**Hand-over after the visit to the freight depot**

Their loaders lift sacks, crates and white goods by hand, and too many are off work with bad backs and shoulders. They want a waist and arm lifting exoskeleton: a battery-powered aid, worn over work clothes, that helps the wearer straighten up and helps the hands raise the load. They would take 200 a year.

What it has to do:
- Carry 40 kg as routine, 20 kg a hand, and 50 kg at most for short lifts.
- Raise the hands under power by at least 225 mm, in under a second. The body's own movement does the rest, from floor to shoulder.
- Give at least 45 N m of lasting help at each hip.
- Let the hips bend 115° forward and 20° back, and let each leg step 20° sideways.
- Fit wearers of 1.60 to 1.90 m with hips 325 to 385 mm broad. Shifts share the units.
- Weigh 8.4 kg with its battery.
- Pass between the racks: no wider than 650 mm at the hips, on the broadest wearer.
- Run for 4 hours at an average of 32 W. Their charging room is set up for 36 V packs, and the pack must change without tools.
- Work from -25 to 45 °C, in dust and splashes.
- If the power fails, the wearer must still be able to walk, and the load must come down gently. A stop control within the wearer's reach must work even if the software hangs.

The maker is a small machining and sewing shop. It can't laminate composites, and there is room for one injection mould in the whole product.

**Design reasoning**

**What the body and the load ask**

I start with the forces. 50 kg on two hands is 245 N a hand, and 20 kg is 196 N. At the hips I aim for about 50 N m a side, to have something over the 45 asked. A thigh cuff 324 mm below the hip axis then pushes with 51 / 0.324 = 157 N. The trunk needs the opposite moment. Straps 406 mm above the hips pull with 102 / 0.406 = 251 N, so the lumbar pad takes about 2 × 157 + 251 = 565 N. I design the back for 570 N.

A soft suit with a motorised cord down the back would be lighter. But a cord 100 mm behind the hip joint needs 102 / 0.1 = 1,020 N, and all of it squeezes the spine that we are meant to spare. So it becomes a rigid frame with a drive on each hip axis. It is an inverted U: a yoke across the shoulder blades, two struts, two hip modules.

**Raising the hands**

One choice is a winch on the back with a cord over a fixed boom. It needs little torque, but if the power fails the load can run all the way to the floor. The other is a swinging arm above each shoulder with a cord of set length. Its fall ends at a buffer after one stroke, and it can use the same drive as the hip. I take the arm.

The sheave sits 246 mm from the shoulder axis and swings from 5° below level to 72° above, which lifts it 256 mm. With the arm level, the cord hangs 246 + 11 = 257 mm out. 20 kg asks 196 × 0.257 = 50 N m, and 25 kg asks 63 N m. That sets the drive: 51 N m rated, 70 N m peak.

The arm is 6 mm 7075 plate, cut by laser and then milled along its edges, where the laser leaves fine cracks. At its first window it is 32 mm wide, less a 16 mm opening, and 63 N m gives about 70 MPa. A stopper knot behind a cleat sets the cord's length for the wearer.

**One drive, four times**

The width limit leaves (650 - 385) / 2 = 132 mm a side, and pad, anchor and lever take 27 of that. A slim servomotor with a gearhead for 50 N m is typically 150 mm long, so it is out. I nest the gears inside a bought outer-rotor motor with a stator of 81 mm. The drive is then 98 mm across and 47 mm deep with its driver board.

For the gearing I weigh a strain-wave set of 100 to 1 against two planetary stages. The wearer must walk with the power off, and 100 to 1 would reflect (100 / 37.6)² = 7 times more rotor inertia. Two planetary stages in one ring of 102 teeth give 6.67 × 5.64 = 37.6. At 85% efficiency the motor's 1.7 N m becomes 54 N m, and its 2.4 N m peak becomes 77.

The gears are hobbed from 16MnCr5 and case hardened, and the ring is broached in 42CrMo4. The housing is turned from 6061 with all its bores in one chucking, because they hold bearing, ring gear and rear cover in line.

With the thigh at its inner stop, the cuff's centre lies 269 mm from the canted hip axis and 213 mm inboard of the output bearing. At peak torque that tilts the bearing with 70 × 213 / 269 = 55 N m. A four-point bearing of 50 x 66 x 8 sees about 4 × 55 / 0.058 = 3.8 kN, and 0.26 kN of plain side push, against its 5 kN rating.

The same pose twists the hip lever, with 51 × 200 / 269 = 38 N m at rated torque. Its stem is 26 x 8.5 mm in 7075, and the twist alone puts 76 MPa of shear in it.

I fit no brake. The hips must swing freely, and at the shoulders the motors can damp the load, as drawn through driver boards that live on the motors' own voltage.

**A back that twists and fits**

In walking, the hips can push in opposite directions and twist the yoke with 51 N m. A channel 75 x 15 in 1.5 mm wall would see 3 × 51,000 / (105 × 1.5²) = 648 MPa, more than 6061 bears. A closed box tube of the same size sees 51,000 / (2 × 992 × 1.5) = 17 MPa away from its holes. So the yoke is sawn box tube, with plugs where the end screws squeeze it.

The struts are 30 x 16 x 2 tube. The hip torque bends them with 51,000 / 1,083 = 47 MPa. With the trunk upright, the hand load hangs up to 271 mm ahead of the bare tube's upper end and bends it more, with 245 × 0.271 = 66 N m, or 61 MPa.

Thirty centimetres of stature puts about 0.29 × 300 = 87 mm into the trunk. Each strut slides 112 mm in its hip module, in nine holes, which lengthens the back by 101 mm. For hip width each yoke end turns on a dowel with its screws in slots, and each belt anchor slides along a waist beam. That gives 312 to 398 mm between the pads.

The beam is a milled 7075 channel, 30 high and 20 deep. At the widest setting half the lumbar thrust bends it with 285 × 0.172 = 49 N m, or about 125 MPa.

**What 200 a year allows**

Metal is milled, turned or cut from stock. The one mould goes to the back shell, the largest cover, in PC-ABS. The covers of hips and shoulders, the battery case and the belt posts are sintered in PA12, which lets left and right differ freely. Cuff shells and belt anchors are 4 mm 7075 sheet, cut and rolled. Belt, straps and bands are webbing faced with loop cloth, so a hook tab grips anywhere.

**Power and wires**

Ten 21700 cells in series give 36 V and 162 Wh. All four drives at rated torque and speed deliver 570 W, which I reckon at about 22 A with losses, under a 30 A fuse. When the cells can't take back the energy of lowering, a resistor does: 43.6² / 4.7 = 404 W.

The hip looms run inside the struts and hang in a bow beside their upper ends, which gives the 112 mm of travel. The shoulder looms pass ahead of the yoke ends' ears. The stop button's normally closed contact sits in the gate drive of the supply switch, so no processor is involved. It faces up behind the right strut, near the hand.

**Putting it together**

Each drive is built and calibrated alone. Its rotor shaft is a light press in a small front bearing, and pressing through the balls would dent the races. So a 5.2 mm hole through the output carrier admits an anvil under the inner ring, and the encoder magnet closes that hole last.

Then come the yoke with its board, yoke ends and shoulder modules, hip modules, thigh links, waist beam, looms, covers and belt. For service, two screws free a hip cover and bare the driver board. The battery lifts out past a sprung catch.

**Check against the note**

- 40 kg: not shown yet. It asks 50 N m against 51 with the arm level, and that rating rests on an assumed efficiency, so a drive must be measured before release. Little is left for the arm's own weight, and starting the load draws on the peak.
- 50 kg: for short lifts only. Holding it takes 63 N m of a 70 N m peak; whether the other 7 start and raise it is to be tested.
- Hand lift: met, 271 mm: 256 at the sheave, and 15 from the cord that winds onto it. At 120°/s the stroke takes 0.64 s plus acceleration; the time under load is to be tested.
- Floor to shoulder: with the cord at its shortest, the powered lift ends with the knuckles about 165 mm below the shoulder's top, and above that the wearer's arms get no help. Is that high enough for the depot? Reaching the floor is to be tried on people.
- Hip help: 51 N m by the drive's rating; whether that lasts at 45 °C under a plastic cover, here and at the shoulders, is to be tested.
- Hip range: met, 130° forward and 25° back. Sideways: met, over 25° even at the narrowest setting.
- Wearers: hip breadth met; stature by the trunk estimate, to be tested on people. The width setting needs a hex key and eight screws, which is slow for shared units. Can the depot keep each unit for one hip breadth?
- Mass: missed. I estimate 9.65 kg against 8.4, partly because the tubes are aluminium. The tubes weigh only about 0.7 kg in all, so lighter ones can't cure it: will the depot take 9.65 kg?
- Width: met, about 565 mm at the widest setting.
- Running time: met with fresh cells in the warm, 162 / 32 = 5 h. At -25 °C it is to be tested.
- 36 V pack, changed without tools: met, ten cells of 3.6 V behind a catch worked by hand. Do its plug and its 42 V at full charge suit the depot's chargers?
- Cold, heat, dust and splashes: the gears and motors are sealed, but the boards have only their covers, which don't keep damp out, so each board must be lacquered and its plugs filled with contact grease; to be tested.
- Power failure: walking drag is to be tested. As drawn, the load should sink at about 0.3 m/s to a buffer, also to be tested. Without a brake it can't be held up. A hung or dead driver board damps nothing, and there the gentle descent is missed: at each shoulder a relay that only a healthy board holds in must switch the motor's phases from the board to a short. It drops out in any power failure too, so its sinking speed will replace the 0.3 m/s, and is to be worked out and tested.
- Stop: independent of software, met. It lies near the right hand only, and reaching it behind the back under load is to be tested. Pressing it means letting go of the load, so while both hands carry, the reach is missed: each hand piece needs a stop contact under the thumb, in series with it and wired along the cord. How that wire passes the sheave and follows the cord's setting is to be worked out.

Not yet in the model that follows:

1. Draw relays and thumb contacts, lacquer the boards and grease their plugs, try all of it, and measure a drive's torque; release waits for this.
2. Get the depot's answer on weight; release waits for this too.
3. Get its answers on hip breadths, lifting height and chargers; release waits for this as well.

design.py (build123d, millimetres) builds the pieces and their assembly, and ends with product, the parts list, where each made piece names the folder of its shop programs. Its other words: bodies: what moves as one, the first standing still; joins: how the copies of a body hold; joints: a tree, each at 0 in the pose drawn; stops: copies that meet at the end of a range; couples: gears, screws, belts and cables; cables: drawn only; order: each copy with the way it comes from, and how far; show: about six seconds of the product at work; stands: false if it is held, hung or bolted down; mounted: what a wall, door or bench holds; yearly: how many are made in a year; spec: the ratings, loads, sizes and flows of such a product; drives: what moves each axis; tools: tool points with their payload; tolerances: datums, sizes and fits that matter, by piece. Part 1 of 5:

FILE: design.py
"""Waist and arm lifting exoskeleton: two hip drives and two shoulder drives on a back frame. Left is the wearer's left, +x."""

import functools
import itertools
import math

from build123d import *


# ---------------------------------------------------------------- skeleton
HIP_X, HIP_Z = 193, 377  # middle of a hip drive's output face
CANT = 10  # hip modules and struts lean inward
RAKE = 24  # the struts lean back
KNUCKLE_DROP, KNUCKLE_W = 61, -5.5  # abduction pin: below the hip axis, and along it
SPLAY = 2.2  # the thigh links lean outward
THIGH = 263.5  # abduction pin to cuff pivot
SHOULDER_X, SHOULDER_Z = 158, 833  # middle of a shoulder drive's output face
SHOULDER_Y = 108
SHOULDER_CLOCK = 30  # its leads point back and this far down
HIP_RANGE, SHOULDER_RANGE = (-25, 130), (-45, 32)
KNUCKLE_SWING, CUFF_SWING = 20, 20  # each way from the hip lever's line, and from the thigh tube's

# ---------------------------------------------------------------- fasteners and fits
PITCH = {2: 0.4, 2.5: 0.45, 3: 0.5, 4: 0.7, 5: 0.8, 6: 1}
CLEAR = {2: 2.2, 2.5: 2.7, 3: 3.4, 4: 4.5, 5: 5.5, 6: 6.6}
COUNTERBORE = {4: 8, 6: 11}
CAP_HEAD = {3: (5.5, 3, 2.5), 6: (10, 6, 5)}  # ISO 4762: across, high, key
BUTTON_HEAD = {2: (4, 1.6, 1.3), 2.5: (4.7, 1.4, 1.5), 3: (5.7, 1.65, 2), 4: (7.6, 2.2, 2.5)}  # ISO 7380; M2 is ISO 7045
SUNK_KEY, SUNK_HEAD = {3: 2, 4: 2.5, 5: 3}, 2.24  # ISO 10642: key, and head over thread
INSERT_L = 5  # M3 heat-set inserts
RIVET_NUT = {3: (5, 8, 0.8, 8.2, 3.7), 4: (6, 9, 1, 10, 4.5)}  # blind rivet nuts: hole, head across and high, length under it, thread
CARRIAGE_BOLT, STAR_KNOB = (5, 16, 13, 3, 3.5), (25, 16, 12, 9)  # DIN 603: thread, length, head across and high, square neck; DIN 6336: across, high, hub, thread's depth
SLIP, PRESS = 0.04, 0.03  # off or on a shaft's diameter
TIGHT, SEAT, EASY, M6_OVER = 0.02, 0.01, 0.05, 0.006  # tight on a pin or a large bearing, tight on a small one, and easy on a pin; what a dowel has over its size
H6_UNDER, F7_UNDER = 0.004, 0.02  # what a journal has under its size: h6 in needles, f7 in a wrapped bush
BOND = 0.15  # glue gap round a tube
LEAD, MOUTH = 0.3, 0.8  # lead-in chamfers: of holes and shafts, and of the tubes' sockets
DRAFT, SHUT_OFF = 1, 3  # walls of mouldings, and the edges of their notches, in degrees
SEAM = 0.3  # between a cover and its neighbours

# ---------------------------------------------------------------- drive, 37.6 to 1; z runs from the output face into the motor
MODULE, BACKLASH = 0.5, 0.03  # backlash of each wheel
RING_TEETH, INPUT_TEETH, OUTPUT_TEETH = 102, (18, 42), (22, 40)  # of a stage: sun and planet
INPUT_PLANET_ANGLES, OUTPUT_PLANET_ANGLES = (0, 120, 240), (45, 135, 225, 315)
INPUT_RATIO, OUTPUT_RATIO = (1 + RING_TEETH / sun for sun, _ in (INPUT_TEETH, OUTPUT_TEETH))
INPUT_ORBIT, OUTPUT_ORBIT = (MODULE * sum(teeth) / 2 for teeth in (INPUT_TEETH, OUTPUT_TEETH))
NOSE_D, NOSE_PLAY, NOSE_Z, MOUNT_Z, FLOOR_Z, RIM_Z = 70, 0.12, 0.3, 6, 14, 35.7
HOUSING_BORE, HOUSING_D, RIB_D, RIB_W = 89, 93, 98, 7
MOUNT_R, RING_SCREW_R, RING_SCREW_ANGLE, REAR_SCREW_R = 41, 37.5, 10, 46.6
MOUNT_ANGLES, REAR_SCREW_ANGLES = (0, 64, 120, 180, 240, 296), (0, 60, 120, 183, 240, 300)  # uneven, so that drive and rear cover go on one way only
FLOOR_POCKET, FLOOR_POCKET_R, FLOOR_POCKET_ANGLES = (24, 8.6, 6), 40.3, range(93, 360, 60)
COVER_SCREW_Z, COVER_SCREW_ANGLES = 22, (120, 180, 240)
LEAD_HOLE_D, LEAD_HOLE_L, LEAD_HOLE_Z, LEAD_HOLE_ANGLE = 7, 8, 15.6, 35  # the motor's wires pass under the rotor, in a groove of the floor and a scallop of the ring gear
BEARING_BORE, BEARING_D, BEARING_W, BEARING_Z = 50, 66, 8, 5  # four-point thin section bearing
HOUSING_SEAT_D, CARRIER_SEAT_D, ABUTMENT_D = BEARING_D - TIGHT, BEARING_BORE + SEAT, 61
SEAL_BORE, SEAL_D, SEAL_W = 50, 58, 4  # sealing ring G 50 x 58 x 4
SLEEVE_BORE, SLEEVE_FLANGE_T = 46, 0.6
PILOT_D, PILOT_L, FLANGE_R, FLANGE_SCREWS, DOWEL_ANGLE = 20, 5.5, 19, 8, 180  # output flange: pilot, M4 screws, one dowel
MAGNET_NOSE_D, OUTPUT_MAGNET_Z, ROTOR_MAGNET_Z = 10, -7.5, 42.5  # both magnets sit in aluminium; their outer faces
CARRIER_COLLAR_D = 53
CARRIER_POCKET_R, CARRIER_POCKET = 11, (8, 10)  # drilled between the planet pins
RING_FLANGE_D, RING_FLANGE_T, RING_END_Z, RING_WAIST_D, SCALLOP_R = 88, 2.5, 33.3, 69, 30
OUTPUT_PLANET_Z, OUTPUT_PLANET_W, NEEDLE, OUTPUT_PIN_L = 14.5, 10, (6, 10, 9), 24  # HK0609; the pins are pressed in flush with the flange
INPUT_CARRIER_Z, INPUT_CARRIER_T, INPUT_CARRIER_D, SPLINE_BORE, SPLINE_D = 24.9, 3, 40, 10.3, 11.4
CARRIER_WINDOW_R, CARRIER_WINDOW_D, PIN_COLLAR = 13, 9, (7.5, 0.4)
INPUT_PLANET_Z = INPUT_CARRIER_Z + INPUT_CARRIER_T + PIN_COLLAR[1]
PLANET_BEARING, SMALL_BEARING, ROTOR_BEARING = (5, 16, 5), (4, 9, 4), (12, 21, 5)  # 625, 684 and 6801: bore, outside, width
OUTPUT_SUN_L, SUN_BORE, SUN_JOURNAL_D = 13.5, 5, 4.92
FRONT_BEARING_Z, RELIEF_D, RELIEF_Z = 9.9, 7.5, 8.9  # in the output carrier
ANVIL_HOLE_D = 5.2  # through the output carrier, for a 5 mm anvil under the front bearing's inner ring
INPUT_SUN_Z, HUB_Z, SHAFT_END_Z, SHAFT_SEAT_D = 28.2, 33.7, 38.7, 7
HUB_SPLINE_BORE, HUB_SPLINE_D, HUB_SPLINE_Z, CHIP_ROOM = 8.1, 9.2, 36.2, 0.4  # the input sun's teeth run on into the rotor hub, as far as this
STATOR_BORE, STATOR_D, STATOR_Z, STACK, SLOTS, END_TURNS = 56, 81, 19.5, 8, 36, 2.2
MAGNET_BORE, YOKE_BORE, ROTOR_D, ROTOR_END_Z, POLES = 81.8, 85, 87.5, 32.2, 42
HUB_T, HUB_STEP_D, HUB_WINDOW_R, HUB_WINDOW_D = 2, 58, 19, 13
REAR_BEARING_Z, REAR_FACE_Z, SPIGOT_L, O_RING, O_RING_GROOVE = 36.2, 37.7, 3, (87, 1), (87.5, 1.4)
GROOVE_WALLS = [RIM_Z - (SPIGOT_L + side * O_RING_GROOVE[1]) / 2 for side in (1, -1)]
MAGNET, MAGNET_HOLE_D = (6, 2.5), 6.1
BOARD_T, DRIVER_Z, DRIVER_D, DRIVER_POST_R, DRIVER_POST_ANGLES = 1.6, 45, 70, 31, (-56, 69, 185)
MOTOR_PLUG_ANGLE, THERMISTOR_PLUG_ANGLE, ENCODER_PLUG_ANGLE, LOOM_PLUG_Y = 45, 20, -34, -2  # on the driver board; the loom's plug faces along x
PLUG_SETBACK, PEG_BEHIND, PEGS_APART, PEG_D = 0.7, 4.6, 4.7, 3  # plugs from the board's rim; pegs of a Molex Micro-Fit 3.0 header
HEAT_PAD_AT, HEAT_PAD, HEAT_PAD_Z = (-5.5, 22.5), (20, 12, 1.5), 42.8  # the MOSFETs squeeze it to 1.2
ENCODER_BOARD, ENCODER_HOLES, ENCODER_Z = (28, 20, 1), [(-10, 6), (-10, -6)], -10.5

# ---------------------------------------------------------------- what both kinds of joint share
PLATE_Z, PLATE_R = 1, 47.5  # the ring that a drive is bolted to
LEVER_T, LEVER_HUB_R = 6, 28
STOP_R, STOP_PIN, STOP_HOLE_D, BUFFER, BUFFER_GRIP = 42, (5, 20), 5.2, (10, 8), 0.2
KNUCKLE_BUSH, CUFF_BUSH, BUSH_FLANGE_T = (8, 10, 9.5, 15), (12, 14, 9, 20), 1  # bore, outside, length, flange
KNUCKLE_HOLE_D = 7.95  # in the fork, tight on the f7 pin

# ---------------------------------------------------------------- hip module; x runs up the strut, z outward
FRAME_L, FRAME_IN, FRAME_OUT, FRAME_HALF, FRAME_WALL = 212, -10.5, 9, 25.5, 3.5
CHANNEL_START, CHANNEL_HALF = 40, 15.2
FRAME_SCREW_Y, FRAME_SCREWS_X, SIDE_SCREW_Z = 21, (50, 118, 182), 6
SIDE_THREAD, COLLAR_THREAD = 6, 8.5  # depths
HIP_STOP_ANGLES = (46.5, -103.5)  # from the strut, forward positive
INNER_PLATE_T, INNER_PLATE_R, INNER_SKIN, SIDE_HALF = 4, 47, 1.2, 28
INNER_POCKETS = [(-30, 0, 26, 15), (8, 27, 18, 22), (8, -27, 18, 22), (31, 0, 22, 46), (84, 0, 52, 50), (150, 0, 48, 50), (198, 0, 16, 26)]  # x, y, length, width
ANCHOR_SCREWS = [(x, side * y) for x, y in ((-12, 24), (-29, 13)) for side in (1, -1)]
WALL, SEAT_T, RECESS_D, SCOOP = 1.8, 1.5, 7, 14  # covers, and the seats of their screws
HIP_RIM_Z, HIP_SKIRT = 3, (42, -108)  # a skirt closes the top and the back, where the lever doesn't swing, as far round as these angles
HIP_COVER = [(36, 52.5, 52, 40), (42, 50.5, 45, 37), (47.5, 43.5, 35, 32), (51.5, 34, 25, 26)]  # z, radius, and the lobe's place and radius
HIP_ROOM = [(36, 50, 52, 37.5), (41, 48.8, 45.5, 35.3), (46, 42.4, 35.5, 30.6), (49.5, 33.5, 25, 25)]
HIP_PANEL = (28, 19, 1.2)  # sunk panel at the front: lower edge above the axis, outer edge, depth
HIP_DIMPLE = (147, 25, 4, 0.6)  # low on the front: angle, z, across, depth
SIDE_COVER = [(44, 19), (100, 21), (150, 25.5), (192, 28.5), (FRAME_L, 27)]  # x, crown
SIDE_COVER_R = 13
BUTTON_ANGLE, BUTTON_Z, BUTTON_D = -68, 22, 16  # the power button, on the back of the left lobe
BUTTON_SEAT_R, BUTTON_SEAT_D, BUTTON_WALL = 38.8, 19, 3
BUTTON_THREAD_L, BUTTON_DEPTH, BUTTON_TABS = 15, 26, 7
STOP_AT, STOP_POD = (242, 49.5, 3), (162, 73, 16)  # the stop button faces up behind the right strut, within reach of a hand on its cord; its pod: foot, back, outer side
STOP_PLATE, STOP_SCREW_Y, STOP_BOSS, STOP_KEY = (26, 47, 2), 18.5, (8, 9), (1.7, 17.9)  # the pod's lid and its screws' bosses; the key notch of a 16 mm button's panel hole: wide, and across the hole
STOP_HEAD, STOP_RISE, STOP_DEPTH, STOP_THREAD_L, STOP_TABS, LEAD_NOTCH = (30, 14), 27, 28, 9.5, 6, (10, 5.5)
STRUT, SLEEVE, TUBE_WALL, STRUT_R = (30, 16), (34, 20), 2, 4
STRUT_Z, STRUT_FROM, SLEEVE_FROM, STRUT_TO, STRUT_PEG_X = -2.25, 64, 300, 402, 386
STRUT_WAY = (2 * CHANNEL_HALF, STRUT[1] + 0.4), STRUT_R + 0.2  # in the collar: size and radius
SLEEVE_WALL, PEG_HOLE_D, LOCK_HOLE_D = 1.8, 5.3, 4.2
COLLAR_L, COLLAR_FOOT, COLLAR_IN, COLLAR_OUT, COLLAR_HALF = 38, 5, -13, 15.5, 17.8
LOCK_X, LOCK_STEP, LOCK_COUNT = 232, 14, 9  # the back is drawn at its shortest, for a wearer of 1.60 m, and grows by 101 for one of 1.90 m
LOCK_L, LOCK_POINT, LOCK_HEAD = 10.5, (4, 3), (20, 4)  # the M6 lock screw's point enters a hole, and its shoulder clamps the strut
LOCK_HOLES, STRUT_TRAVEL = [LOCK_X - LOCK_STEP * k for k in range(LOCK_COUNT)], LOCK_STEP * (LOCK_COUNT - 1)
STRUT_STOP_X, FRAME_WINDOW_W, LOOM_WINDOW = 80, 21, (59, 18, 26)  # a screw's head runs in a window of the frame and keeps the strut in; the looms' window: middle, length, width

# ---------------------------------------------------------------- thigh; x runs outward, z up the tube
STEM_W, EYE_R, EYE_FLAT, FORK_FLOOR = 26, 8, 18, 8.2
STEM_T, STEM_RAMP = 8.5, (24.5, 28.5)  # the cuff's force twists the hip lever's stem, which thickens on the wearer's side beyond the flange's screws: from, to
SOCKET, SOCKET_R, BRACKET_INNER_R = (27, 40), 9, 4
THIGH_TUBE, THIGH_WALL, THIGH_R = (20, 32), 1.2, 6
TUBE_SOCKET = [side + 2 * BOND for side in THIGH_TUBE], THIGH_R + BOND  # size and radius
KNUCKLE_L, KNUCKLE_NECK, TUBE_TOP, TUBE_BOTTOM, TUBE_PEG = 51, 19, 21, 12, 16
KNUCKLE_POCKET = (13, 25, 9)  # in the floor of its socket
THIGH_TUBE_L, THIGH_PEG_D = THIGH - TUBE_TOP - TUBE_BOTTOM, 3.3
BRACKET_H, BRACKET_R, BRACKET_HEEL, BRACKET_BOSS, BRACKET_RECESS, BRACKET_RECESS_D = 37, 12, 7, 15.5, 4.5, 20.5
CUFF_FACE, CUFF_HUB, CUFF_H, CUFF_EAR_H = -16.7, 5.5, 64, 96
CUFF_WAIST = (-45, -103, 36)  # the shell narrows behind the band as its bending falls: from, to, height
CUFF_CENTRE, CUFF_R, CUFF_BACK, CUFF_POST = (-116, -6), 84, 86, (-32.5, -54, -29)  # post: inner face, front, back
CUFF_BARS, CUFF_SCREWS = [(-27, -38), (-130.5, CUFF_BACK)], [(y, z) for y in (-13, 13) for z in (-13, 13)]
CUFF_PIN_FLANGE, CUFF_PIN_ROOT, CUFF_PIN_BORE, CUFF_PIN_THREAD, CUFF_LUG_R, CUFF_LUG_D = (46, 3, 35), 1.5, (7, 22), 8.5, 32, 10  # the flange: over its corners, thick, square
CUFF_BAND_H, BAND_T, CUFF_TAIL, SEWN_TAIL = 68, 1.5, 75, 40  # the cuff is drawn at its widest
BAR_D, CUFF_BAR_L, BELT_BAR_L = 5, 90, 60  # steel bars that band and belt go round
LOOP_T, HOOK_T, HOOK_L = 1, 1.1, 50  # bands, belt and straps are faced with loop cloth from end to end, and a hook tab on the tail grips anywhere on it
SHEET_T, SHEET_BAR_W, SHEET_BAR_D, SLOT_W = 4, 5.2, 6.6, 5  # cuff shells and belt anchors, their strips that webbing goes round, and its slots

# ---------------------------------------------------------------- shoulder module; x runs back, y up, z outward
TAIL_X, TAIL_HALF, TAIL_R, PAD_X, PAD_Z = 80, 40, 14, 59, -9
TAIL_ROW, TAIL_BOLT_Y, TAIL_DOWEL_Y, TAIL_SCREW_Y, TAIL_CABLE_X = 69.5, 29, 16.5, 7, 54
TAIL_WINDOW = (13, 21)  # in the pad, between the dowels
STOP_POSTS, STOP_POST_D, STOP_PEG, SHOULDER_BUFFER = ((46, 49), (STOP_R, 191.5)), 8, (4, 4), (14, 8)  # radius, and angle from straight back; a hole in each post locates the inner cover
SHOULDER_RIM_Z, SHOULDER_SCOOP, SHOULDER_SCREW_ANGLES = 5, 5, [angle - SHOULDER_CLOCK for angle in COVER_SCREW_ANGLES[1:]]
SHOULDER_COVER = [(34, 52, (54, -31, 30), (58, 22, 26)), (41, 50.7, (53, -28, 28), (57, 21.5, 24.8)), (46.5, 46, (50, -24, 24), (54, 19.5, 22)), (50.5, 37, (46, -20, 18.5), (48, 16, 17))]  # z, radius, rear corners
SHOULDER_ROOM = [(34, 50.4, (54, -31, 28.4), (58, 22, 24.4)), (40.3, 49.3, (53, -28, 26.6), (57, 21.5, 23.4)), (45.4, 44.9, (50, -24, 22.9), (54, 19.5, 20.9)), (48.9, 36.4, (46, -20, 17.9), (48, 16, 16.4))]
INNER_COVER_R, INNER_COVER_Z, INNER_CROWN, NECK_FLARE = 49.5, -19, (24, 1.5), (-31, -40, -16)  # flare: how far in, its foot and its top
INNER_BAND = (-14, 22, 1)  # a sunk band on the inner cover's rim: from, to, depth
LOOM_WAY, EAR_ROOT = (37, -48.5, 8), (45, 812)  # the shoulder's loom passes ahead of the ear, in an open notch: x, y, across; the ear widens to this x from this height
ARM_RISE, ARM_REACH, ARM_ROOT_ANGLE = 157, 189, 68  # to the sheave; at its lowest the arm passes 20 or more over the shoulder
ARM_ROOT_HALF, ARM_TIP_HALF, ARM_BENDS = 17, 9, (108, 102)
ARM_WINDOWS = [((-15, 37), (-22.5, 55.5), 8), ((-40, 98), (-51, 119), 6), ((-66, 136), (-88, 150), 4.5)]  # two ends and a radius
BLOCK_R, CLEAT_RISE, CLEAT_SCREW, CORD_ROOM, CHEEK_SCREWS = 15.5, 76, 8.5, 41, (48, 60)
SHEAVE_D, SHEAVE_ROOT, SHEAVE_BORE, SHEAVE_W, SHEAVE_RIM, SHEAVE_SLOT = 23, 18, 5.1, 6.6, 1.2, (-4, 3)
KEEPER_R, KEEPER_ANGLE, KEEPER_D, KEEPER_LOBE = 15.5, 40, 3, 4.5  # a pin over the cord where it meets the sheave
CORD_D, SLEEVED_CORD_D, KNOT_D, CLEAT_SLOT, SPLICE_RISE = 4, 7, 8, (5, 3.7), 34
CORD_SETTING = (-20, 190)  # let out, it brings the stroke down to the knuckles of a wearer of 1.90 m

# ---------------------------------------------------------------- back
YOKE_HALF, YOKE_BACK, YOKE_BOTTOM, YOKE_TOP = 149, 124, 703, 780
YOKE_TUBE, YOKE_WALL, YOKE_R, YOKE_PLUG_L, YOKE_PLUG_GAP = (15, 75), 1.5, 2, 15, 0.1  # a box tube, with a plug bonded in each end
YOKE_Y, YOKE_WINDOW = YOKE_BACK - YOKE_TUBE[0], (128.5, 723, 9, 20)  # the oval beside the back pad: x, z, width, height
YOKE_SCREW_X, YOKE_SCREWS_Z, YOKE_THREAD, EAR_T = 141, (711, 737, 747, 771), 7.2, 8
HIP_SWIVEL, YOKE_SLOT_W, YOKE_CLAMP = (-3, 4.5), 5, (12, 73, SHEET_T)  # each yoke end turns on its dowel, its screws in slots, which sets the hips' width
END_BLOCK_X, END_BOSS, END_FLANGE, LOOM_HOLE_D, LOOM_HOLE_L = 119, (21.5, 6), (135, 12), 16, 9  # a yoke end's inner side; its boss: half width and floor; its flange: x and depth
YOKE_DOWEL_Z, YOKE_DOWEL_HOLE_D, YOKE_DOWEL_IN = 759, 4.1, 5  # how deep in the yoke end
SHELL_OUTLINE = [(22, 783, 30), (58, 802, 16), (111, 802, 16), (153, 776, 8), (153, 735, 60), (158.5, 685, 5), (136, 690, 10), (122, 671, 12)]  # left half: x, z, radius
SHELL_CROWN = [(22, 777, 30), (56, 793, 16), (106, 793, 16), (141, 770, 8), (141, 735, 60), (145, 699, 4), (129, 700, 10), (117, 680, 12)]
SHELL_SHOULDER_Y, SHELL_Y, SHELL_NOTCH_X, PANEL_T = 190, 200, 123, 2
STRUT_NOTCH = [(120.5, 640), (120.5, 702), (152, 702), (155.5, 682), (155.5, 640)]  # room for the strut at every width
PANEL_SCREW_X, PANEL_SCREW_Z, PANEL_LAP = 76, 714, 5
RESISTOR, RESISTOR_LUGS, RESISTOR_HOLE, RESISTOR_FOOT = (49, 15, 15), 72, (19.9, 10.7), (9, 2.5)  # the usual 50 W aluminium case
RESISTOR_AT, CUT_OUT = (-82, 688.5), (20, 4, 8)  # the brake resistor gives its heat to the shell panel and the yoke; its thermal cut-out
SHELL_SCREWS, WELL_D = [(x, z) for x in (-100, 100) for z in (710, 745)], 8
MAIN_BOARD, MAIN_Z, MAIN_HOLES, SPACER_L = (112, 66), 741, [(x, y) for x in (-51, 51) for y in (-28, 28)], 3
MAIN_PLUGS, BRAKE_PLUG_X = (-14.5, 0, 14.5), -36  # hip loom, button lead and shoulder loom, up each side of the board; the brake resistor's, on its lower edge
CELL, CELL_PITCH, CELL_Z, TAB, TAB_L = (21.2, 70.2), 22.8, 14, (12, 0.3), 35  # 21700 cells
HOLDER_RING, HOLDER_WALL, HOLDER_INSET, POST_R = (21.6, 24, 8), 1.6, 1, 3.7  # the cell holder: its rings, the wall between the rows, how far it stands back from the cells' ends
CELL_CAP, TRAY_T, PROTECTION_Y, SENSE_X, SENSE_INSET = (9, 0.6), 2, 12, 22, 3.5  # a cell's plus pole; the tray; the protection board; the sense wires' socket, and their ways between cells and wall
BATTERY, BATTERY_R, BATTERY_Y, BATTERY_Z = (120, 51.5, 88), 5, 171, 687
CONNECTOR, CONNECTOR_Y, LATCH, LATCH_Z = (24, 9, 8), -11, (26, 24, 1.5), 763  # the catch: its tongue's width and length, and the barb's bite
BARB, GRIP, CUSHION = (12, 8), (44, 4, 8), (105, 12, 1.5)  # the battery's catch, the fin that it is pulled by, and the foam on its cells

# ---------------------------------------------------------------- harness
BELT_H, BELT_Z = 50, 352
BELT_CORNER, BELT_TAIL = (66, -35, 80), 120
LUMBAR_Y, LUMBAR_WINDOW, LUMBAR_RIB, LUMBAR_BAND, LUMBAR_SCREW_X = 119, 21, 3, 10, 60  # the plate behind the lumbar pad
BEAM_Y, BEAM_H, BEAM_WEB, BEAM_FLANGE = LUMBAR_Y + SHEET_T, 30, 2.5, 2  # the waist beam is a channel, open to the back
BEAM_DEPTHS = [(181, 6, 0), (128, 15, 200), (70, 20, 200)]  # left half: x, depth, radius
BEAM_BOLT_X, BEAM_TRAVEL, BEAM_WASHER = 139, (-10, 33), (5.3, 15, 1.2)  # each hip is set this far in or out: 312 to 398 between the pads
ANCHOR_Y, ANCHOR_R, ANCHOR_END, ANCHOR_FRONT, ANCHOR_SHOULDER = LUMBAR_Y + SHEET_T / 2, 34, 100, -43, 173  # but for the shoulder of its lug
ANCHOR_BOTTOM, ANCHOR_TOP, ANCHOR_LUG, ANCHOR_RELIEF = 322, 385, 404, 6  # relief: for the thigh's knuckle
BELT_POST, POST_SCREW_Y, POST_SCREWS_Z, FRONT_BAR = (167, 182, -48, -33), -38, (341, 366), (159.5, -40)  # inner and outer face, front, back
POST_RELIEF, HIP_PAD_T = (5, 16), 8  # the post's lower outer corner is cut back for the knuckle: across and up; foam on the anchors
STRAP_TAIL, STRAP_APEX, STRAP_CHEST, STRAP_BARE = 215, 783, (-25, 110), 130  # chest: centre's y, radius; the end at the yoke has no loop cloth
STRAP_BAR_Z = BELT_Z + BELT_H / 2 + SLOT_W + SHEET_BAR_W / 2
STRAP_EDGES = [(786, 64, 105), (770, 75, 115), (745, 83, 123), (700, 90, 130), (600, 91, 131), (548, 88, 126), (537, 95, 120), (400, 118, 142), (360, 118, 142)]  # z, inner and outer edge
STRAP_SCREWS_X, STRAP_SCREW_Z, STRAP_CLAMP = (74, 95), 766, (40, 12, 3)
PAD_T, CLOTH_T, PAD_EDGE, QUILT = 11, 1, 5, (6.5, 0.6, 1.5)  # quilting: pitch, depth, radius
BACK_PAD, BACK_PAD_Z = [(127, 0, 9), (127, 113, 26)], 668  # left half: x, z, radius
LUMBAR_PAD, LUMBAR_PAD_Z = [(62, 0, 34), (96, 41, 14), (116, 41, 7), (116, 91, 7), (91, 91, 12), (91, 134, 9)], 286  # its wings lie behind the belt
SPINE_W, SPINE_FROM, SPINE_TO = 27, 402, 700  # elastic, to follow the struts' setting
SPINE_BEND_R = 60
HAND_X, HAND_Z, HAND_LEAN, HAND_T = 145, 480, 40, 2
HAND_SECTION = [(58, 1.05, 0), (40, 11.05, -10), (1, -12, 34), (-29, 0, 15)]  # one side, from the seam to the thumb
HAND_FINGERS = [(-47, -10, 0), (-47, 26, 0), (-31, 54, 9), (27, 42, 26), (55, 0, 5), (40, -14, 8), (43, -59, 2)]  # across, along, radius
HAND_WRIST_FRONT = [(2, -29, 40), (-26, -25, 14)]
HAND_WRIST_BACK = [(0, -52, 30), (-28, -37, 14)]
THUMB_AT, THUMB = (-29, 18), (11.5, 22)
EYELET_AT, EYELET, EYELET_HOLE_D, HAND_STRAP_W = (-13, 36), (6, 7, 12), 6.8, 20  # bore, barrel and rim; the strap that takes the cord's pull down the back of the hand piece


# ================================================================ helpers
def cos(angle):
    return math.cos(math.radians(angle))


def sin(angle):
    return math.sin(math.radians(angle))


def polar(radius, angle):
    return radius * cos(angle), radius * sin(angle)


def heading(a, b):
    """Direction of the tangent from one circle (x, y, r) to the next; r is positive where the line turns left."""
    return math.degrees(math.atan2(b[1] - a[1], b[0] - a[0]) - math.asin((b[2] - a[2]) / math.dist(a[:2], b[:2])))


def course(circles, closed=True):
    """The lines and arcs of a belt laid round circles."""
    def touch(c, angle):
        return Vector(c[0] + c[2] * sin(angle), c[1] - c[2] * cos(angle))

    pairs = list(zip(circles, [*circles[1:], circles[0]] if closed else circles[1:]))
    ways, edges = [heading(*pair) for pair in pairs], []
    for k, (a, b) in enumerate(pairs):
        edges.append(Edge.make_line(touch(a, ways[k]), touch(b, ways[k])))
        if b[2] and (closed or k < len(pairs) - 1):
            turn = (ways[(k + 1) % len(pairs)] - ways[k]) % 360 - (360 if b[2] < 0 else 0)
            edges.append(Edge.make_three_point_arc(*(touch(b, ways[k] + turn * share) for share in (0, 0.5, 1))))
    return edges


def outline(circles):
    face = Face(Wire(course(circles)))
    return face if face.normal_at().Z > 0 else -face


def rounded(corners):
    """A polygon whose corners (x, y, r) have their own radii."""
    circles = []
    for before, (x, y, r), after in zip([corners[-1], *corners], corners, [*corners[1:], corners[0]]):
        a, b = (Vector(p[0] - x, p[1] - y).normalized() for p in (before, after))
        centre = Vector(x, y) + (a + b) * (r / a.cross(b).length if r else 0)
        circles.append((centre.X, centre.Y, r if b.cross(a).Z > 0 else -r))
    return outline(circles)


def both_halves(corners):
    return [*corners, *[(-x, y, r) for x, y, r in reversed(corners)]]


def both_sides(corners):
    return [*corners, *[(x, -y, r) for x, y, r in reversed(corners)]]


def band(circles, thickness):
    """The section of a strip that follows an open course."""
    a, b = (course([(x, y, r + side * thickness / 2) for x, y, r in circles], False) for side in (1, -1))
    face = Face(Wire([*a, Edge.make_line(a[-1] @ 1, b[-1] @ 1), *b, Edge.make_line(b[0] @ 0, a[0] @ 0)]))
    return face if face.normal_at().Z > 0 else -face


def backwards(circles):
    return [(x, y, -r) for x, y, r in reversed(circles)]


def fold(before, bar, bar_d, thickness, tail, sewn=False):
    """A strap's end that comes from the circle before, goes round a bar and lies back on itself for the length tail.
    It lies outside, where a hand can pull it, with its hook tab on the loop cloth; an end that is sewn down for good lies inside."""
    (x, y, r), turn = before, math.copysign(1, before[2] if sewn else -before[2])
    radius, jog, layer = turn * (bar_d + thickness) / 2, turn * 4 * thickness, turn * (thickness + (0.1 if sewn else LOOP_T + HOOK_T))
    way, straight = heading(before, (*bar, radius)), math.sqrt(math.dist((x, y), bar) ** 2 - (r - radius) ** 2)

    def behind(length, offset, bend=0):
        return bar[0] - length * cos(way) - (offset - radius) * sin(way), bar[1] - length * sin(way) + (offset - radius) * cos(way), bend

    def ending(length, offset):
        if length < straight:
            return [behind(length, offset)]
        end, bent = way - math.degrees((length - straight) / r), r - offset
        return [(x, y, -bent), (x + bent * sin(end) - 2 * cos(end), y - bent * cos(end) - 2 * sin(end), 0)]

    joggle = abs(radius) + 4.5 * thickness
    return [(*bar, radius), behind(joggle, layer + jog, -jog), *ending(tail, layer)]


def facing(circles, side, thickness, start, end):
    """The course of a cloth on a strap's left (1) or right face, between two lengths along the strap; those under zero count from its end."""
    circles = [(x, y, r - side * (BAND_T + thickness) / 2) for x, y, r in circles]
    edges = course(circles, False)
    marks = [0, *itertools.accumulate(edge.length for edge in edges)]
    start, end = start % marks[-1], end % marks[-1]

    def tip(length, on):
        k = max(k for k, mark in enumerate(marks) if mark <= length)
        share = (length - marks[k]) / edges[k].length
        at = edges[k] @ share + (edges[k] % share) * on
        return at.X, at.Y, 0

    return [tip(start, -1), *[circle for circle, a, b in zip(circles[1:], marks[1::2], marks[2::2]) if a < end and b > start], tip(end, 1)]


def loop_course(circles, side, start, end=-HOOK_L - 4):
    return facing(circles, side, LOOP_T, start, end)


def hook_course(circles, side):
    return facing(circles, side, HOOK_T, -HOOK_L - 0.5, -2.5)


def sheet_face(circles, plane, pattern):
    """The middle surface of a cloth or sheet that follows a course and is trimmed to a pattern."""
    sheet = Shell.extrude(plane.offset(-200) * Wire(course(circles, False)), plane.z_dir * 400)
    return Shell([face for whole in sheet.faces() for face in (whole & pattern or Compound()).faces()])


def thickened(face, thickness):
    with BuildPart() as piece:
        add(Solid.thicken(face, thickness / 2).fuse(Solid.thicken(face, -thickness / 2)))
    return piece.part


def lean(height, angle=DRAFT):
    """What a moulded wall of this height leans."""
    return height * math.tan(math.radians(angle))


def notch(face, height, way=(0, 0, 1)):
    """A prism that has this face's size at its far end, and widens toward its mouth."""
    mouth = face.outer_wire().offset_2d(lean(height, SHUT_OFF), Kind.INTERSECTION)
    return Solid.make_loft([mouth, face.moved(Location(Vector(way) * height)).outer_wire()], ruled=True)


def section(*corners):
    """Half section of a turned piece: (diameter, z), or (diameter, z, chamfer)."""
    plain, points = [Vector(c[0] / 2, 0, c[1]) for c in corners], []
    for before, at, after, corner in zip([plain[-1], *plain], plain, [*plain[1:], plain[0]], corners):
        points += [at + (p - at).normalized() * corner[2] for p in (before, after)] if len(corner) > 2 else [at]
    return Face(Wire.make_polygon(points))


def ring_section(bore, outside, z0, z1, chamfer=LEAD):
    return section((bore, z0, chamfer), (outside, z0, chamfer), (outside, z1, chamfer), (bore, z1, chamfer))


def tooth_outline(teeth, addendum=1, dedendum=1.25, thinner=BACKLASH):
    """Involute teeth at 20 degrees; one points along x."""
    pitch_r = MODULE * teeth / 2
    base, root, tip = pitch_r * cos(20), pitch_r - dedendum * MODULE, pitch_r + addendum * MODULE

    def flank(radius, centre, side):
        pressure = math.acos(min(base / radius, 1))
        half = (math.pi * MODULE / 2 - thinner) / (2 * pitch_r) + math.tan(math.radians(20)) - math.radians(20) - math.tan(pressure) + pressure
        return polar(radius, centre + side * math.degrees(half))

    edges, start, step = [], max(base, root), 360 / teeth
    foot = math.degrees(0.3 * (start - root) / root)  # the hob's fillet
    for centre in (k * step for k in range(teeth)):
        for side in (-1, 1):
            edges.append(Edge.make_three_point_arc(*(flank(r, centre, side) for r in (start, (start + tip) / 2, tip))))
            if base > root:
                edges.append(Edge.make_line(flank(root, centre + side * foot, side), flank(base, centre, side)))
        edges.append(Edge.make_line(flank(tip, centre, -1), flank(tip, centre, 1)))
        edges.append(Edge.make_line(flank(root, centre + foot, 1), flank(root, centre + step - foot, -1)))
    face = Face(Wire(edges))
    return face if face.normal_at().Z > 0 else -face


def hole(d, depth, lead=LEAD):
    """A hole down from z = 0, with a chamfered mouth."""
    return Solid.revolve(section((0, 0), (d + 2 * lead, 0), (d, -lead), (d, -depth), (0, -depth)), 360, Axis.Z)


def blind_thread(d, depth):
    """A tapped hole down from z = 0; the drill goes three pitches further."""
    core, drilled = d - PITCH[d], depth + 3 * PITCH[d]
    return Solid.revolve(section((0, 0), (d, 0), (d, -depth), (core, -depth), (core, -drilled), (0, -drilled - 0.3 * core)), 360, Axis.Z)


def blind_hole(d, depth):
    """A drilled hole down from z = 0, with the drill's point."""
    return Solid.revolve(section((0, 0), (d, 0), (d, -depth), (0, -depth - 0.3 * d)), 360, Axis.Z)


def mouth(size, radius, lead=MOUTH):
    """The chamfer at the mouth of a socket with round corners, down from z = 0."""
    return Solid.make_loft([(at_level(grow - lead) * rounded(both_halves([(size[0] / 2 + grow, side * (size[1] / 2 + grow), radius + grow) for side in (-1, 1)]))).outer_wire() for grow in (0, lead)], ruled=True)


def sunk_hole(d, depth):
    """Seat and clearance for an ISO 10642 screw, down from z = 0."""
    return hole(CLEAR[d], depth, (SUNK_HEAD * d - CLEAR[d]) / 2)


def at_level(z, down=False):
    """A work plane square to z; holes go into it against its normal."""
    return Plane((0, 0, z), x_dir=(1, 0, 0), z_dir=(0, 0, -1 if down else 1))


def radial(radius, angle, z, centre=(0, 0)):
    """A work plane on the side of a round piece, facing outward."""
    return Plane(Vector(*centre, z) + Vector(polar(radius, angle)), x_dir=(0, 0, 1), z_dir=(cos(angle), sin(angle), 0))


def front(y):
    """A work plane seen from the front; a positive extrusion comes toward the viewer."""
    return Plane.XZ.offset(-y)


def other_hand(piece, about=Plane.XZ):
    with BuildPart() as mirrored:
        add(piece)
        mirror(about=about, mode=Mode.REPLACE)
    return mirrored.part


# ---------------------------------------------------------------- where the modules lie; side is 1 for left, -1 for right
def hip_place(side):
    up = Vector(-side * sin(CANT), 0, cos(CANT))
    return Location(Plane((side * HIP_X, 0, HIP_Z), x_dir=up * cos(RAKE) + Vector(0, sin(RAKE), 0), z_dir=(side * cos(CANT), 0, sin(CANT))))


def lever_place(side):
    return hip_place(side) * Rot(0, 0, side * (180 + RAKE))


def thigh_place(side):
    pin = (lever_place(side) * Pos(KNUCKLE_DROP, 0, KNUCKLE_W)).position
    return Location(Plane(pin, x_dir=(side * cos(SPLAY), 0, sin(SPLAY)), z_dir=(-side * sin(SPLAY), 0, cos(SPLAY))))


def cuff_place(side):
    """y runs back on both sides, so z runs down on the right."""
    return thigh_place(side) * Pos(0, 0, -THIGH) * Rot(0 if side > 0 else 180, 0, 0)


def shoulder_place(side):
    return Location(Plane((side * SHOULDER_X, SHOULDER_Y, SHOULDER_Z), x_dir=(0, 1, 0), z_dir=(side, 0, 0)))


def ring_places(radius, count, start=0):
    return [Pos(*polar(radius, start + 360 * k / count)) for k in range(count)]


# ================================================================ drive: the same at hips and shoulders
def ribbed_outline():
    """Round, with six ribs for the screws."""
    with BuildSketch() as sketch:
        Circle(HOUSING_D / 2)
        for angle in range(0, 360, 60):
            add(rounded(both_sides([(HOUSING_D / 2 - 3, -RIB_W / 2 - 5.5, 0), (RIB_D / 2, -RIB_W / 2, 2)])).rotate(Axis.Z, angle))
        fillet(sketch.vertices().filter_by(lambda v: abs(math.hypot(v.X, v.Y) - HOUSING_D / 2) < 0.01), 6)
    return sketch.sketch


def make_drive_housing():
    register_z, (pocket_l, pocket_w, pocket_depth) = FLOOR_Z + RING_FLANGE_T, FLOOR_POCKET
    with BuildPart() as housing:
        revolve(section((SEAL_D, NOSE_Z, 0.5), (NOSE_D - NOSE_PLAY, NOSE_Z, 0.5), (NOSE_D - NOSE_PLAY, MOUNT_Z), (RIB_D + 2, MOUNT_Z), (RIB_D + 2, RIM_Z), (HOUSING_BORE, RIM_Z, 0.5),
                        (HOUSING_BORE, register_z + 0.5), (RING_FLANGE_D, register_z), (RING_FLANGE_D, FLOOR_Z), (HOUSING_SEAT_D, FLOOR_Z, LEAD), (HOUSING_SEAT_D, BEARING_Z), (ABUTMENT_D, BEARING_Z),
                        (ABUTMENT_D, NOSE_Z + SEAL_W), (SEAL_D, NOSE_Z + SEAL_W)), Axis.Z)
        extrude(ribbed_outline(), RIM_Z, mode=Mode.INTERSECT)
        with Locations(at_level(FLOOR_Z)):
            with Locations(*[polar(MOUNT_R, angle) for angle in MOUNT_ANGLES]):
                Hole(4 / 2, FLOOR_Z)  # M4, to the hip frame or shoulder plate
            with PolarLocations(RING_SCREW_R, 6, RING_SCREW_ANGLE):
                Hole(3 / 2, FLOOR_Z)  # M3, for the ring gear
        with BuildSketch(at_level(MOUNT_Z)), Locations(*[Rot(0, 0, angle) * Pos(FLOOR_POCKET_R, 0) for angle in FLOOR_POCKET_ANGLES]):  # pockets in the floor
            SlotOverall(pocket_l, pocket_w, rotation=90)
        extrude(amount=pocket_depth, mode=Mode.SUBTRACT)
        with Locations(at_level(RIM_Z)), Locations(*[polar(REAR_SCREW_R, angle) for angle in REAR_SCREW_ANGLES]):
            add(blind_thread(2.5, 5.5), mode=Mode.SUBTRACT)
        with Locations(*[radial(RIB_D / 2, angle, COVER_SCREW_Z) for angle in COVER_SCREW_ANGLES]):
            Hole(3 / 2, 6)  # M3, for the cover; a plug closes the one that it leaves free
        with Locations(radial(HOUSING_D / 2, LEAD_HOLE_ANGLE, LEAD_HOLE_Z)):
            add(blind_hole(LEAD_HOLE_D, LEAD_HOLE_L), mode=Mode.SUBTRACT)
    return housing.part


def ring_gear_blank():
    nose_z, nose_d, flange_d, shoulder_d = BEARING_Z + BEARING_W + 0.15, BEARING_D - 1, RING_FLANGE_D - TIGHT, STATOR_BORE + 3
    with BuildPart() as blank:
        revolve(section((BEARING_D - 5.5, nose_z), (nose_d, nose_z, LEAD), (nose_d, FLOOR_Z), (flange_d, FLOOR_Z, LEAD), (flange_d, FLOOR_Z + RING_FLANGE_T),
                        (shoulder_d, FLOOR_Z + RING_FLANGE_T), (shoulder_d, STATOR_Z), (STATOR_BORE - SLIP, STATOR_Z), (STATOR_BORE - SLIP, RING_END_Z, 0.5),
                        (MODULE * (RING_TEETH - 2), RING_END_Z), (MODULE * (RING_TEETH - 2), OUTPUT_PLANET_Z - 0.1), (BEARING_D - 5.5, OUTPUT_PLANET_Z - 0.1)), Axis.Z)
    return blank.part


def ring_teeth():
    return tooth_outline(RING_TEETH, 1.25, 0.9, -BACKLASH)


def make_ring_gear():
    """One ring for both stages. The rim of its flange centres it in the housing, its nose keeps the output bearing in, and the stator is bonded on it."""
    with BuildPart() as ring:
        add(ring_gear_blank())
        extrude(ring_teeth(), RING_END_Z, mode=Mode.SUBTRACT)
        with BuildSketch(at_level(FLOOR_Z)), PolarLocations(RING_WAIST_D / 2 + SCALLOP_R, 6, RING_SCREW_ANGLE + 30):  # scallops between the screws
            Circle(SCALLOP_R)
        extrude(amount=RING_FLANGE_T, mode=Mode.SUBTRACT)
        with Locations(at_level(FLOOR_Z + RING_FLANGE_T)), PolarLocations(RING_SCREW_R, 6, RING_SCREW_ANGLE):
            add(sunk_hole(3, RING_FLANGE_T), mode=Mode.SUBTRACT)
    return ring.part


def make_output_carrier():
    """The anvil's hole runs from the magnet's pocket to the rotor's front bearing. The magnet sits on the ledge that it leaves, bonded all round with epoxy, and seals it."""
    collar_z, magnet_z = BEARING_Z + BEARING_W, OUTPUT_MAGNET_Z + MAGNET[1]
    with BuildPart() as carrier:
        revolve(section((ANVIL_HOLE_D, magnet_z), (MAGNET_HOLE_D, magnet_z), (MAGNET_HOLE_D, OUTPUT_MAGNET_Z), (MAGNET_NOSE_D, OUTPUT_MAGNET_Z, LEAD), (MAGNET_NOSE_D, -PILOT_L),
                        (PILOT_D - SLIP, -PILOT_L, 0.5), (PILOT_D - SLIP, 0), (SLEEVE_BORE - SLIP, 0, 0.5),
                        (SLEEVE_BORE - SLIP, BEARING_Z + 0.1), (CARRIER_SEAT_D, BEARING_Z + 0.1, LEAD), (CARRIER_SEAT_D, collar_z), (CARRIER_COLLAR_D, collar_z), (CARRIER_COLLAR_D, FLOOR_Z),
                        (SMALL_BEARING[1] - SEAT, FLOOR_Z, LEAD), (SMALL_BEARING[1] - SEAT, FRONT_BEARING_Z), (RELIEF_D, FRONT_BEARING_Z), (RELIEF_D, RELIEF_Z), (ANVIL_HOLE_D, RELIEF_Z)), Axis.Z)
        with Locations(at_level(FLOOR_Z)):
            with Locations(*[polar(OUTPUT_ORBIT, angle) for angle in OUTPUT_PLANET_ANGLES]):
                add(hole(NEEDLE[0] - PRESS, FLOOR_Z), mode=Mode.SUBTRACT)  # planet pins
            with PolarLocations(FLANGE_R, FLANGE_SCREWS, 180 / FLANGE_SCREWS):
                Hole(4 / 2, FLOOR_Z)  # M4, for the lever
            with Locations(polar(FLANGE_R, DOWEL_ANGLE)):
                Hole((4 - TIGHT) / 2, FLOOR_Z)
            with PolarLocations(CARRIER_POCKET_R, len(OUTPUT_PLANET_ANGLES)):
                add(blind_hole(*CARRIER_POCKET), mode=Mode.SUBTRACT)
    return carrier.part


def make_seal_sleeve():
    """The seal runs on it, and its flange holds the bearing's inner ring against the carrier's collar."""
    flange_z = BEARING_Z - SLEEVE_FLANGE_T
    with BuildPart() as sleeve:
        revolve(section((SLEEVE_BORE, 0.2, LEAD), (SEAL_BORE, 0.2, 0.5), (SEAL_BORE, flange_z), (CARRIER_COLLAR_D, flange_z), (CARRIER_COLLAR_D, BEARING_Z), (SLEEVE_BORE, BEARING_Z, LEAD)), Axis.Z)
    return sleeve.part


def wheel(teeth, width, bore):
    with BuildPart() as gear:
        extrude(tooth_outline(teeth), width)
        revolve(section((0, 0), (bore + 2 * LEAD, 0), (bore, LEAD), (bore, width - LEAD), (bore + 2 * LEAD, width), (0, width)), Axis.Z, mode=Mode.SUBTRACT)
    return gear.part


def make_output_planet():
    """Its bore is the N6 that a drawn cup needle bearing wants."""
    return wheel(OUTPUT_TEETH[1], OUTPUT_PLANET_W, NEEDLE[1] - SEAT)


def make_input_planet():
    """As wide as its bearing, which is pressed in flush."""
    return wheel(INPUT_TEETH[1], PLANET_BEARING[2], PLANET_BEARING[1] - SEAT)


def make_input_planet_pin():
    """Pressed into the carrier up to its collar. The bearing slides on up to the collar's other side, with retaining compound, and keeps its play."""
    (bore, _, width), (collar_d, collar_t) = PLANET_BEARING, PIN_COLLAR
    shank, journal, top = bore + PRESS, bore - PRESS, collar_t + width
    with BuildPart() as part:
        revolve(section((0, -INPUT_CARRIER_T), (shank, -INPUT_CARRIER_T, LEAD), (shank, 0), (collar_d, 0), (collar_d, collar_t), (journal, collar_t), (journal, top, LEAD), (0, top)), Axis.Z)
    return part.part

def make_output_sun():
    """It floats on the rotor shaft. At one end its teeth are turned down to a spline, with a shoulder for the input carrier."""
    shoulder, outside = OUTPUT_SUN_L - INPUT_CARRIER_T, MODULE * (OUTPUT_TEETH[0] + 4)
    with BuildPart() as sun:
        add(wheel(OUTPUT_TEETH[0], OUTPUT_SUN_L, SUN_BORE))
        revolve(section((SPLINE_D, shoulder), (outside, shoulder), (outside, OUTPUT_SUN_L), (SPLINE_D - 2 * LEAD, OUTPUT_SUN_L), (SPLINE_D, OUTPUT_SUN_L - LEAD)), Axis.Z, mode=Mode.SUBTRACT)
    return sun.part


def spline_outline(teeth, bore, tips):
    """Tight on a sun's tips and flanks."""
    return tooth_outline(teeth, ((tips - PRESS) / MODULE - teeth) / 2, (teeth - bore / MODULE) / 2, BACKLASH + TIGHT)


def carrier_spline():
    return spline_outline(OUTPUT_TEETH[0], SPLINE_BORE, SPLINE_D)


def hub_spline():
    return spline_outline(INPUT_TEETH[0], HUB_SPLINE_BORE, HUB_SPLINE_D)


def make_input_carrier():
    with BuildPart() as carrier:
        revolve(section((0, 0), (INPUT_CARRIER_D, 0, LEAD), (INPUT_CARRIER_D, INPUT_CARRIER_T, LEAD), (0, INPUT_CARRIER_T)), Axis.Z)
        extrude(carrier_spline(), INPUT_CARRIER_T, mode=Mode.SUBTRACT)
        with Locations(at_level(INPUT_CARRIER_T)):
            with Locations(*[polar(INPUT_ORBIT, angle) for angle in INPUT_PLANET_ANGLES]):
                add(hole(PLANET_BEARING[0], INPUT_CARRIER_T), mode=Mode.SUBTRACT)
            with Locations(*[polar(CARRIER_WINDOW_R, angle + 60) for angle in INPUT_PLANET_ANGLES]):
                Hole(CARRIER_WINDOW_D / 2, INPUT_CARRIER_T)
    return carrier.part


def rotor_shaft_blank(stock=0):
    """stock: left on the diameters that are ground."""
    tip_z, sun_d = FRONT_BEARING_Z, MODULE * (INPUT_TEETH[0] + 2)
    journal, run, seat = SMALL_BEARING[0] + stock, SUN_JOURNAL_D + stock, SHAFT_SEAT_D + PRESS + stock
    with BuildPart() as blank:
        revolve(section((0, tip_z), (journal, tip_z, LEAD), (journal, FLOOR_Z), (run, FLOOR_Z), (run, INPUT_SUN_Z), (sun_d, INPUT_SUN_Z), (sun_d, HUB_Z), (HUB_SPLINE_D, HUB_Z),
                        (HUB_SPLINE_D, HUB_SPLINE_Z, LEAD), (seat, HUB_SPLINE_Z), (seat, SHAFT_END_Z, LEAD), (0, SHAFT_END_Z)), Axis.Z)
    return blank.part


def make_rotor_shaft():
    """The input sun is cut on it. Behind, its teeth are turned down to a spline that takes the motor's torque, and a ground stub centres the hub."""
    with BuildPart() as shaft:
        add(rotor_shaft_blank())
        with BuildSketch(at_level(INPUT_SUN_Z)):
            Circle(MODULE * INPUT_TEETH[0])
            add(tooth_outline(INPUT_TEETH[0]), mode=Mode.SUBTRACT)
        extrude(amount=HUB_SPLINE_Z - INPUT_SUN_Z, mode=Mode.SUBTRACT)
    return shaft.part


def make_rotor_hub():
    """The shaft, pressed in up to its sun, swells the bearing's seat to its size. The hub's nose holds the magnet clear of the shaft's steel."""
    rim_z, step_d, web_z, seat_d = ROTOR_END_Z - HUB_T, HUB_STEP_D, HUB_Z + HUB_T, ROTOR_BEARING[0] - TIGHT
    seat_z, magnet_z, bore_z = REAR_BEARING_Z + ROTOR_BEARING[2], ROTOR_MAGNET_Z - MAGNET[1], SHAFT_END_Z + 0.2
    with BuildPart() as hub:
        revolve(section((HUB_SPLINE_BORE, HUB_Z, LEAD), (step_d, HUB_Z), (step_d, rim_z), (YOKE_BORE - SLIP, rim_z, LEAD), (YOKE_BORE - SLIP, ROTOR_END_Z), (step_d + 2 * HUB_T, ROTOR_END_Z), (step_d + 2 * HUB_T, web_z, 0.5),
                        (14.5, web_z), (14.5, REAR_BEARING_Z), (seat_d, REAR_BEARING_Z), (seat_d, seat_z, LEAD), (MAGNET_NOSE_D, seat_z), (MAGNET_NOSE_D, ROTOR_MAGNET_Z, LEAD),
                        (MAGNET_HOLE_D, ROTOR_MAGNET_Z), (MAGNET_HOLE_D, magnet_z), (0, magnet_z), (0, bore_z), (SHAFT_SEAT_D, bore_z),
                        (SHAFT_SEAT_D, HUB_SPLINE_Z + CHIP_ROOM), (HUB_SPLINE_BORE, HUB_SPLINE_Z + CHIP_ROOM)), Axis.Z)
        extrude(at_level(HUB_Z) * hub_spline(), HUB_SPLINE_Z + 0.1 - HUB_Z, mode=Mode.SUBTRACT)
        with Locations(at_level(web_z)), PolarLocations(HUB_WINDOW_R, 6):
            Hole(HUB_WINDOW_D / 2, HUB_T)
    return hub.part


def make_rear_cover():
    """Closes the housing, carries the rotor's rear bearing and the driver board, and takes the MOSFETs' heat."""
    spigot_z, spigot_d, lip_z = RIM_Z - SPIGOT_L, HOUSING_BORE - SLIP, REAR_BEARING_Z + ROTOR_BEARING[2]
    with BuildPart() as cover:
        revolve(section((ROTOR_BEARING[1] - SEAT, REAR_BEARING_Z, LEAD), (83, REAR_BEARING_Z), (83, spigot_z), (spigot_d, spigot_z, LEAD), (spigot_d, GROOVE_WALLS[0]),
                        (O_RING_GROOVE[0], GROOVE_WALLS[0]), (O_RING_GROOVE[0], GROOVE_WALLS[1]), (spigot_d, GROOVE_WALLS[1]), (spigot_d, RIM_Z), (RIB_D + 2, RIM_Z), (RIB_D + 2, REAR_FACE_Z),
                        (25, REAR_FACE_Z), (25, HEAT_PAD_Z), (18, HEAT_PAD_Z), (18, lip_z), (ROTOR_BEARING[1] - SEAT, lip_z)), Axis.Z)
        extrude(ribbed_outline(), DRIVER_Z, mode=Mode.INTERSECT)
        with BuildSketch(at_level(REAR_FACE_Z)), Locations(HEAT_PAD_AT):
            RectangleRounded(*HEAT_PAD[:2], 2)
        extrude(amount=HEAT_PAD_Z - REAR_FACE_Z)
        posts = [polar(DRIVER_POST_R, angle) for angle in DRIVER_POST_ANGLES]
        with BuildSketch(at_level(REAR_FACE_Z)), Locations(*posts):
            Circle(5.5 / 2)
        extrude(amount=DRIVER_Z - REAR_FACE_Z)
        with Locations(at_level(DRIVER_Z)), Locations(*posts):
            Hole(2.5 / 2, DRIVER_Z - REAR_BEARING_Z)  # M2.5
        with Locations(at_level(REAR_FACE_Z)), Locations(*[polar(REAR_SCREW_R, angle) for angle in REAR_SCREW_ANGLES]):
            Hole(CLEAR[2.5] / 2, REAR_FACE_Z - RIM_Z)
    return cover.part


def make_driver_board():
    with BuildPart() as board:
        with BuildSketch():
            Circle(DRIVER_D / 2)
            with Locations(*[polar(DRIVER_POST_R, -angle) for angle in DRIVER_POST_ANGLES]):  # it lies face down
                Circle(CLEAR[2.5] / 2, mode=Mode.SUBTRACT)
            with Locations((DRIVER_D / 2 - PLUG_SETBACK - PEG_BEHIND, -LOOM_PLUG_Y)), GridLocations(0, PEGS_APART, 1, 2):
                Circle(PEG_D / 2, mode=Mode.SUBTRACT)
        extrude(amount=BOARD_T)
    return board.part


def make_encoder_board():
    with BuildPart() as board:
        with BuildSketch():
            RectangleRounded(*ENCODER_BOARD[:2], 3)
            with Locations(*ENCODER_HOLES):
                Circle(CLEAR[2] / 2, mode=Mode.SUBTRACT)
        extrude(amount=ENCODER_BOARD[2])
    return board.part


def make_heat_pad():
    with BuildPart() as pad:
        with BuildSketch():
            RectangleRounded(*HEAT_PAD[:2], 2)
        extrude(amount=HEAT_PAD[2])
    return pad.part


def stator_teeth():
    with BuildSketch(at_level(STATOR_Z)) as sketch:
        Circle(STATOR_BORE / 2 + 2.5)
        with PolarLocations((STATOR_BORE + STATOR_D) / 4, SLOTS):
            Rectangle((STATOR_D - STATOR_BORE) / 2 - 1, 2.6)
        with PolarLocations(STATOR_D / 2 - 0.6, SLOTS):
            Rectangle(1, 5.4)
        Circle(STATOR_BORE / 2, mode=Mode.SUBTRACT)
    return sketch.sketch


def make_stator_stack():
    with BuildPart() as stack:
        extrude(stator_teeth(), STACK)
    return stack.part


def make_stator_windings():
    inner, outer = STATOR_BORE / 2 + 2.8, STATOR_D / 2 - 1.4
    with BuildPart() as windings:
        with BuildSketch(at_level(STATOR_Z - END_TURNS)):
            Circle(outer)
            Circle(inner, mode=Mode.SUBTRACT)
            with PolarLocations(outer, SLOTS, 180 / SLOTS):
                Rectangle(2 * (outer - inner) - 2, 0.6, mode=Mode.SUBTRACT)
        extrude(amount=STACK + 2 * END_TURNS)
        extrude(stator_teeth(), STACK, mode=Mode.SUBTRACT)
    return windings.part


def make_rotor_ring():
    with BuildPart() as rotor:
        revolve(section((YOKE_BORE, STATOR_Z), (ROTOR_D, STATOR_Z), (ROTOR_D, ROTOR_END_Z), (YOKE_BORE, ROTOR_END_Z)), Axis.Z)
        with BuildSketch(at_level(STATOR_Z)), PolarLocations(MAGNET_BORE / 2 + 1, POLES):
            Rectangle(2, 5)
        extrude(amount=ROTOR_END_Z - HUB_T - STATOR_Z)
    return rotor.part


def make_lip_seal():
    with BuildPart() as seal:
        revolve(section((SEAL_BORE + 1, 0), (SEAL_D, 0, LEAD), (SEAL_D, SEAL_W, LEAD), (SEAL_D - 2.4, SEAL_W), (SEAL_D - 2.4, 1.2), (SEAL_BORE + 2.4, 1.2), (SEAL_BORE + 1.6, 3.4), (SEAL_BORE - 0.3, 3)), Axis.Z)
    return seal.part


# ================================================================ standard parts
def ring(bore, outside, length, chamfer=0.1):
    with BuildPart() as part:
        revolve(ring_section(bore, outside, 0, length, chamfer), Axis.Z)
    return part.part


def pin(d, length):
    with BuildPart() as part:
        revolve(section((0, 0), (d, 0, 0.25), (d, length, 0.25), (0, length)), Axis.Z)
    return part.part


def bearing_rings(bore, outside, width):
    """Inner ring, and outer ring with the balls and shields."""
    split = bore + 0.32 * (outside - bore)
    with BuildPart() as outer:
        revolve(section((split + 0.2, 0.3), (outside - (split - bore), 0.3), (outside - (split - bore), 0), (outside, 0, 0.2), (outside, width, 0.2), (outside - (split - bore), width),
                        (outside - (split - bore), width - 0.3), (split + 0.2, width - 0.3)), Axis.Z)
    return ring(bore, split, width, 0.2), outer.part


def screw(d, length, head, key):
    """head: its half section, from the shank up to the top."""
    top = head[-1][1]
    with BuildPart() as part:
        revolve(section((0, -length), (d, -length, 0.12 * d), *head, (0, top)), Axis.Z)
        with BuildSketch(at_level(top)):
            RegularPolygon(key / 2, 6, major_radius=False)
        extrude(amount=-0.55 * key, mode=Mode.SUBTRACT)
    return part.part


def cap_screw(d, length):
    across, high, key = CAP_HEAD[d]
    return screw(d, length, [(d, 0), (across, 0), (across, 0.9 * high), (across - 0.2 * high, high)], key)


def button_screw(d, length):
    across, high, key = BUTTON_HEAD[d]
    return screw(d, length, [(d, 0), (across, 0), (across, 0.15 * high), (0.9 * across, 0.45 * high), (0.7 * across, 0.8 * high), (0.5 * across, high)], key)


def sunk_screw(d, length):
    return screw(d, length, [(d, -(SUNK_HEAD - 1) * d / 2), (SUNK_HEAD * d, 0)], SUNK_KEY[d])


def make_insert(d, length):
    with BuildPart() as part:
        revolve(ring_section(d, d + 1, -length, 0, 0.05), Axis.Z)
    return part.part
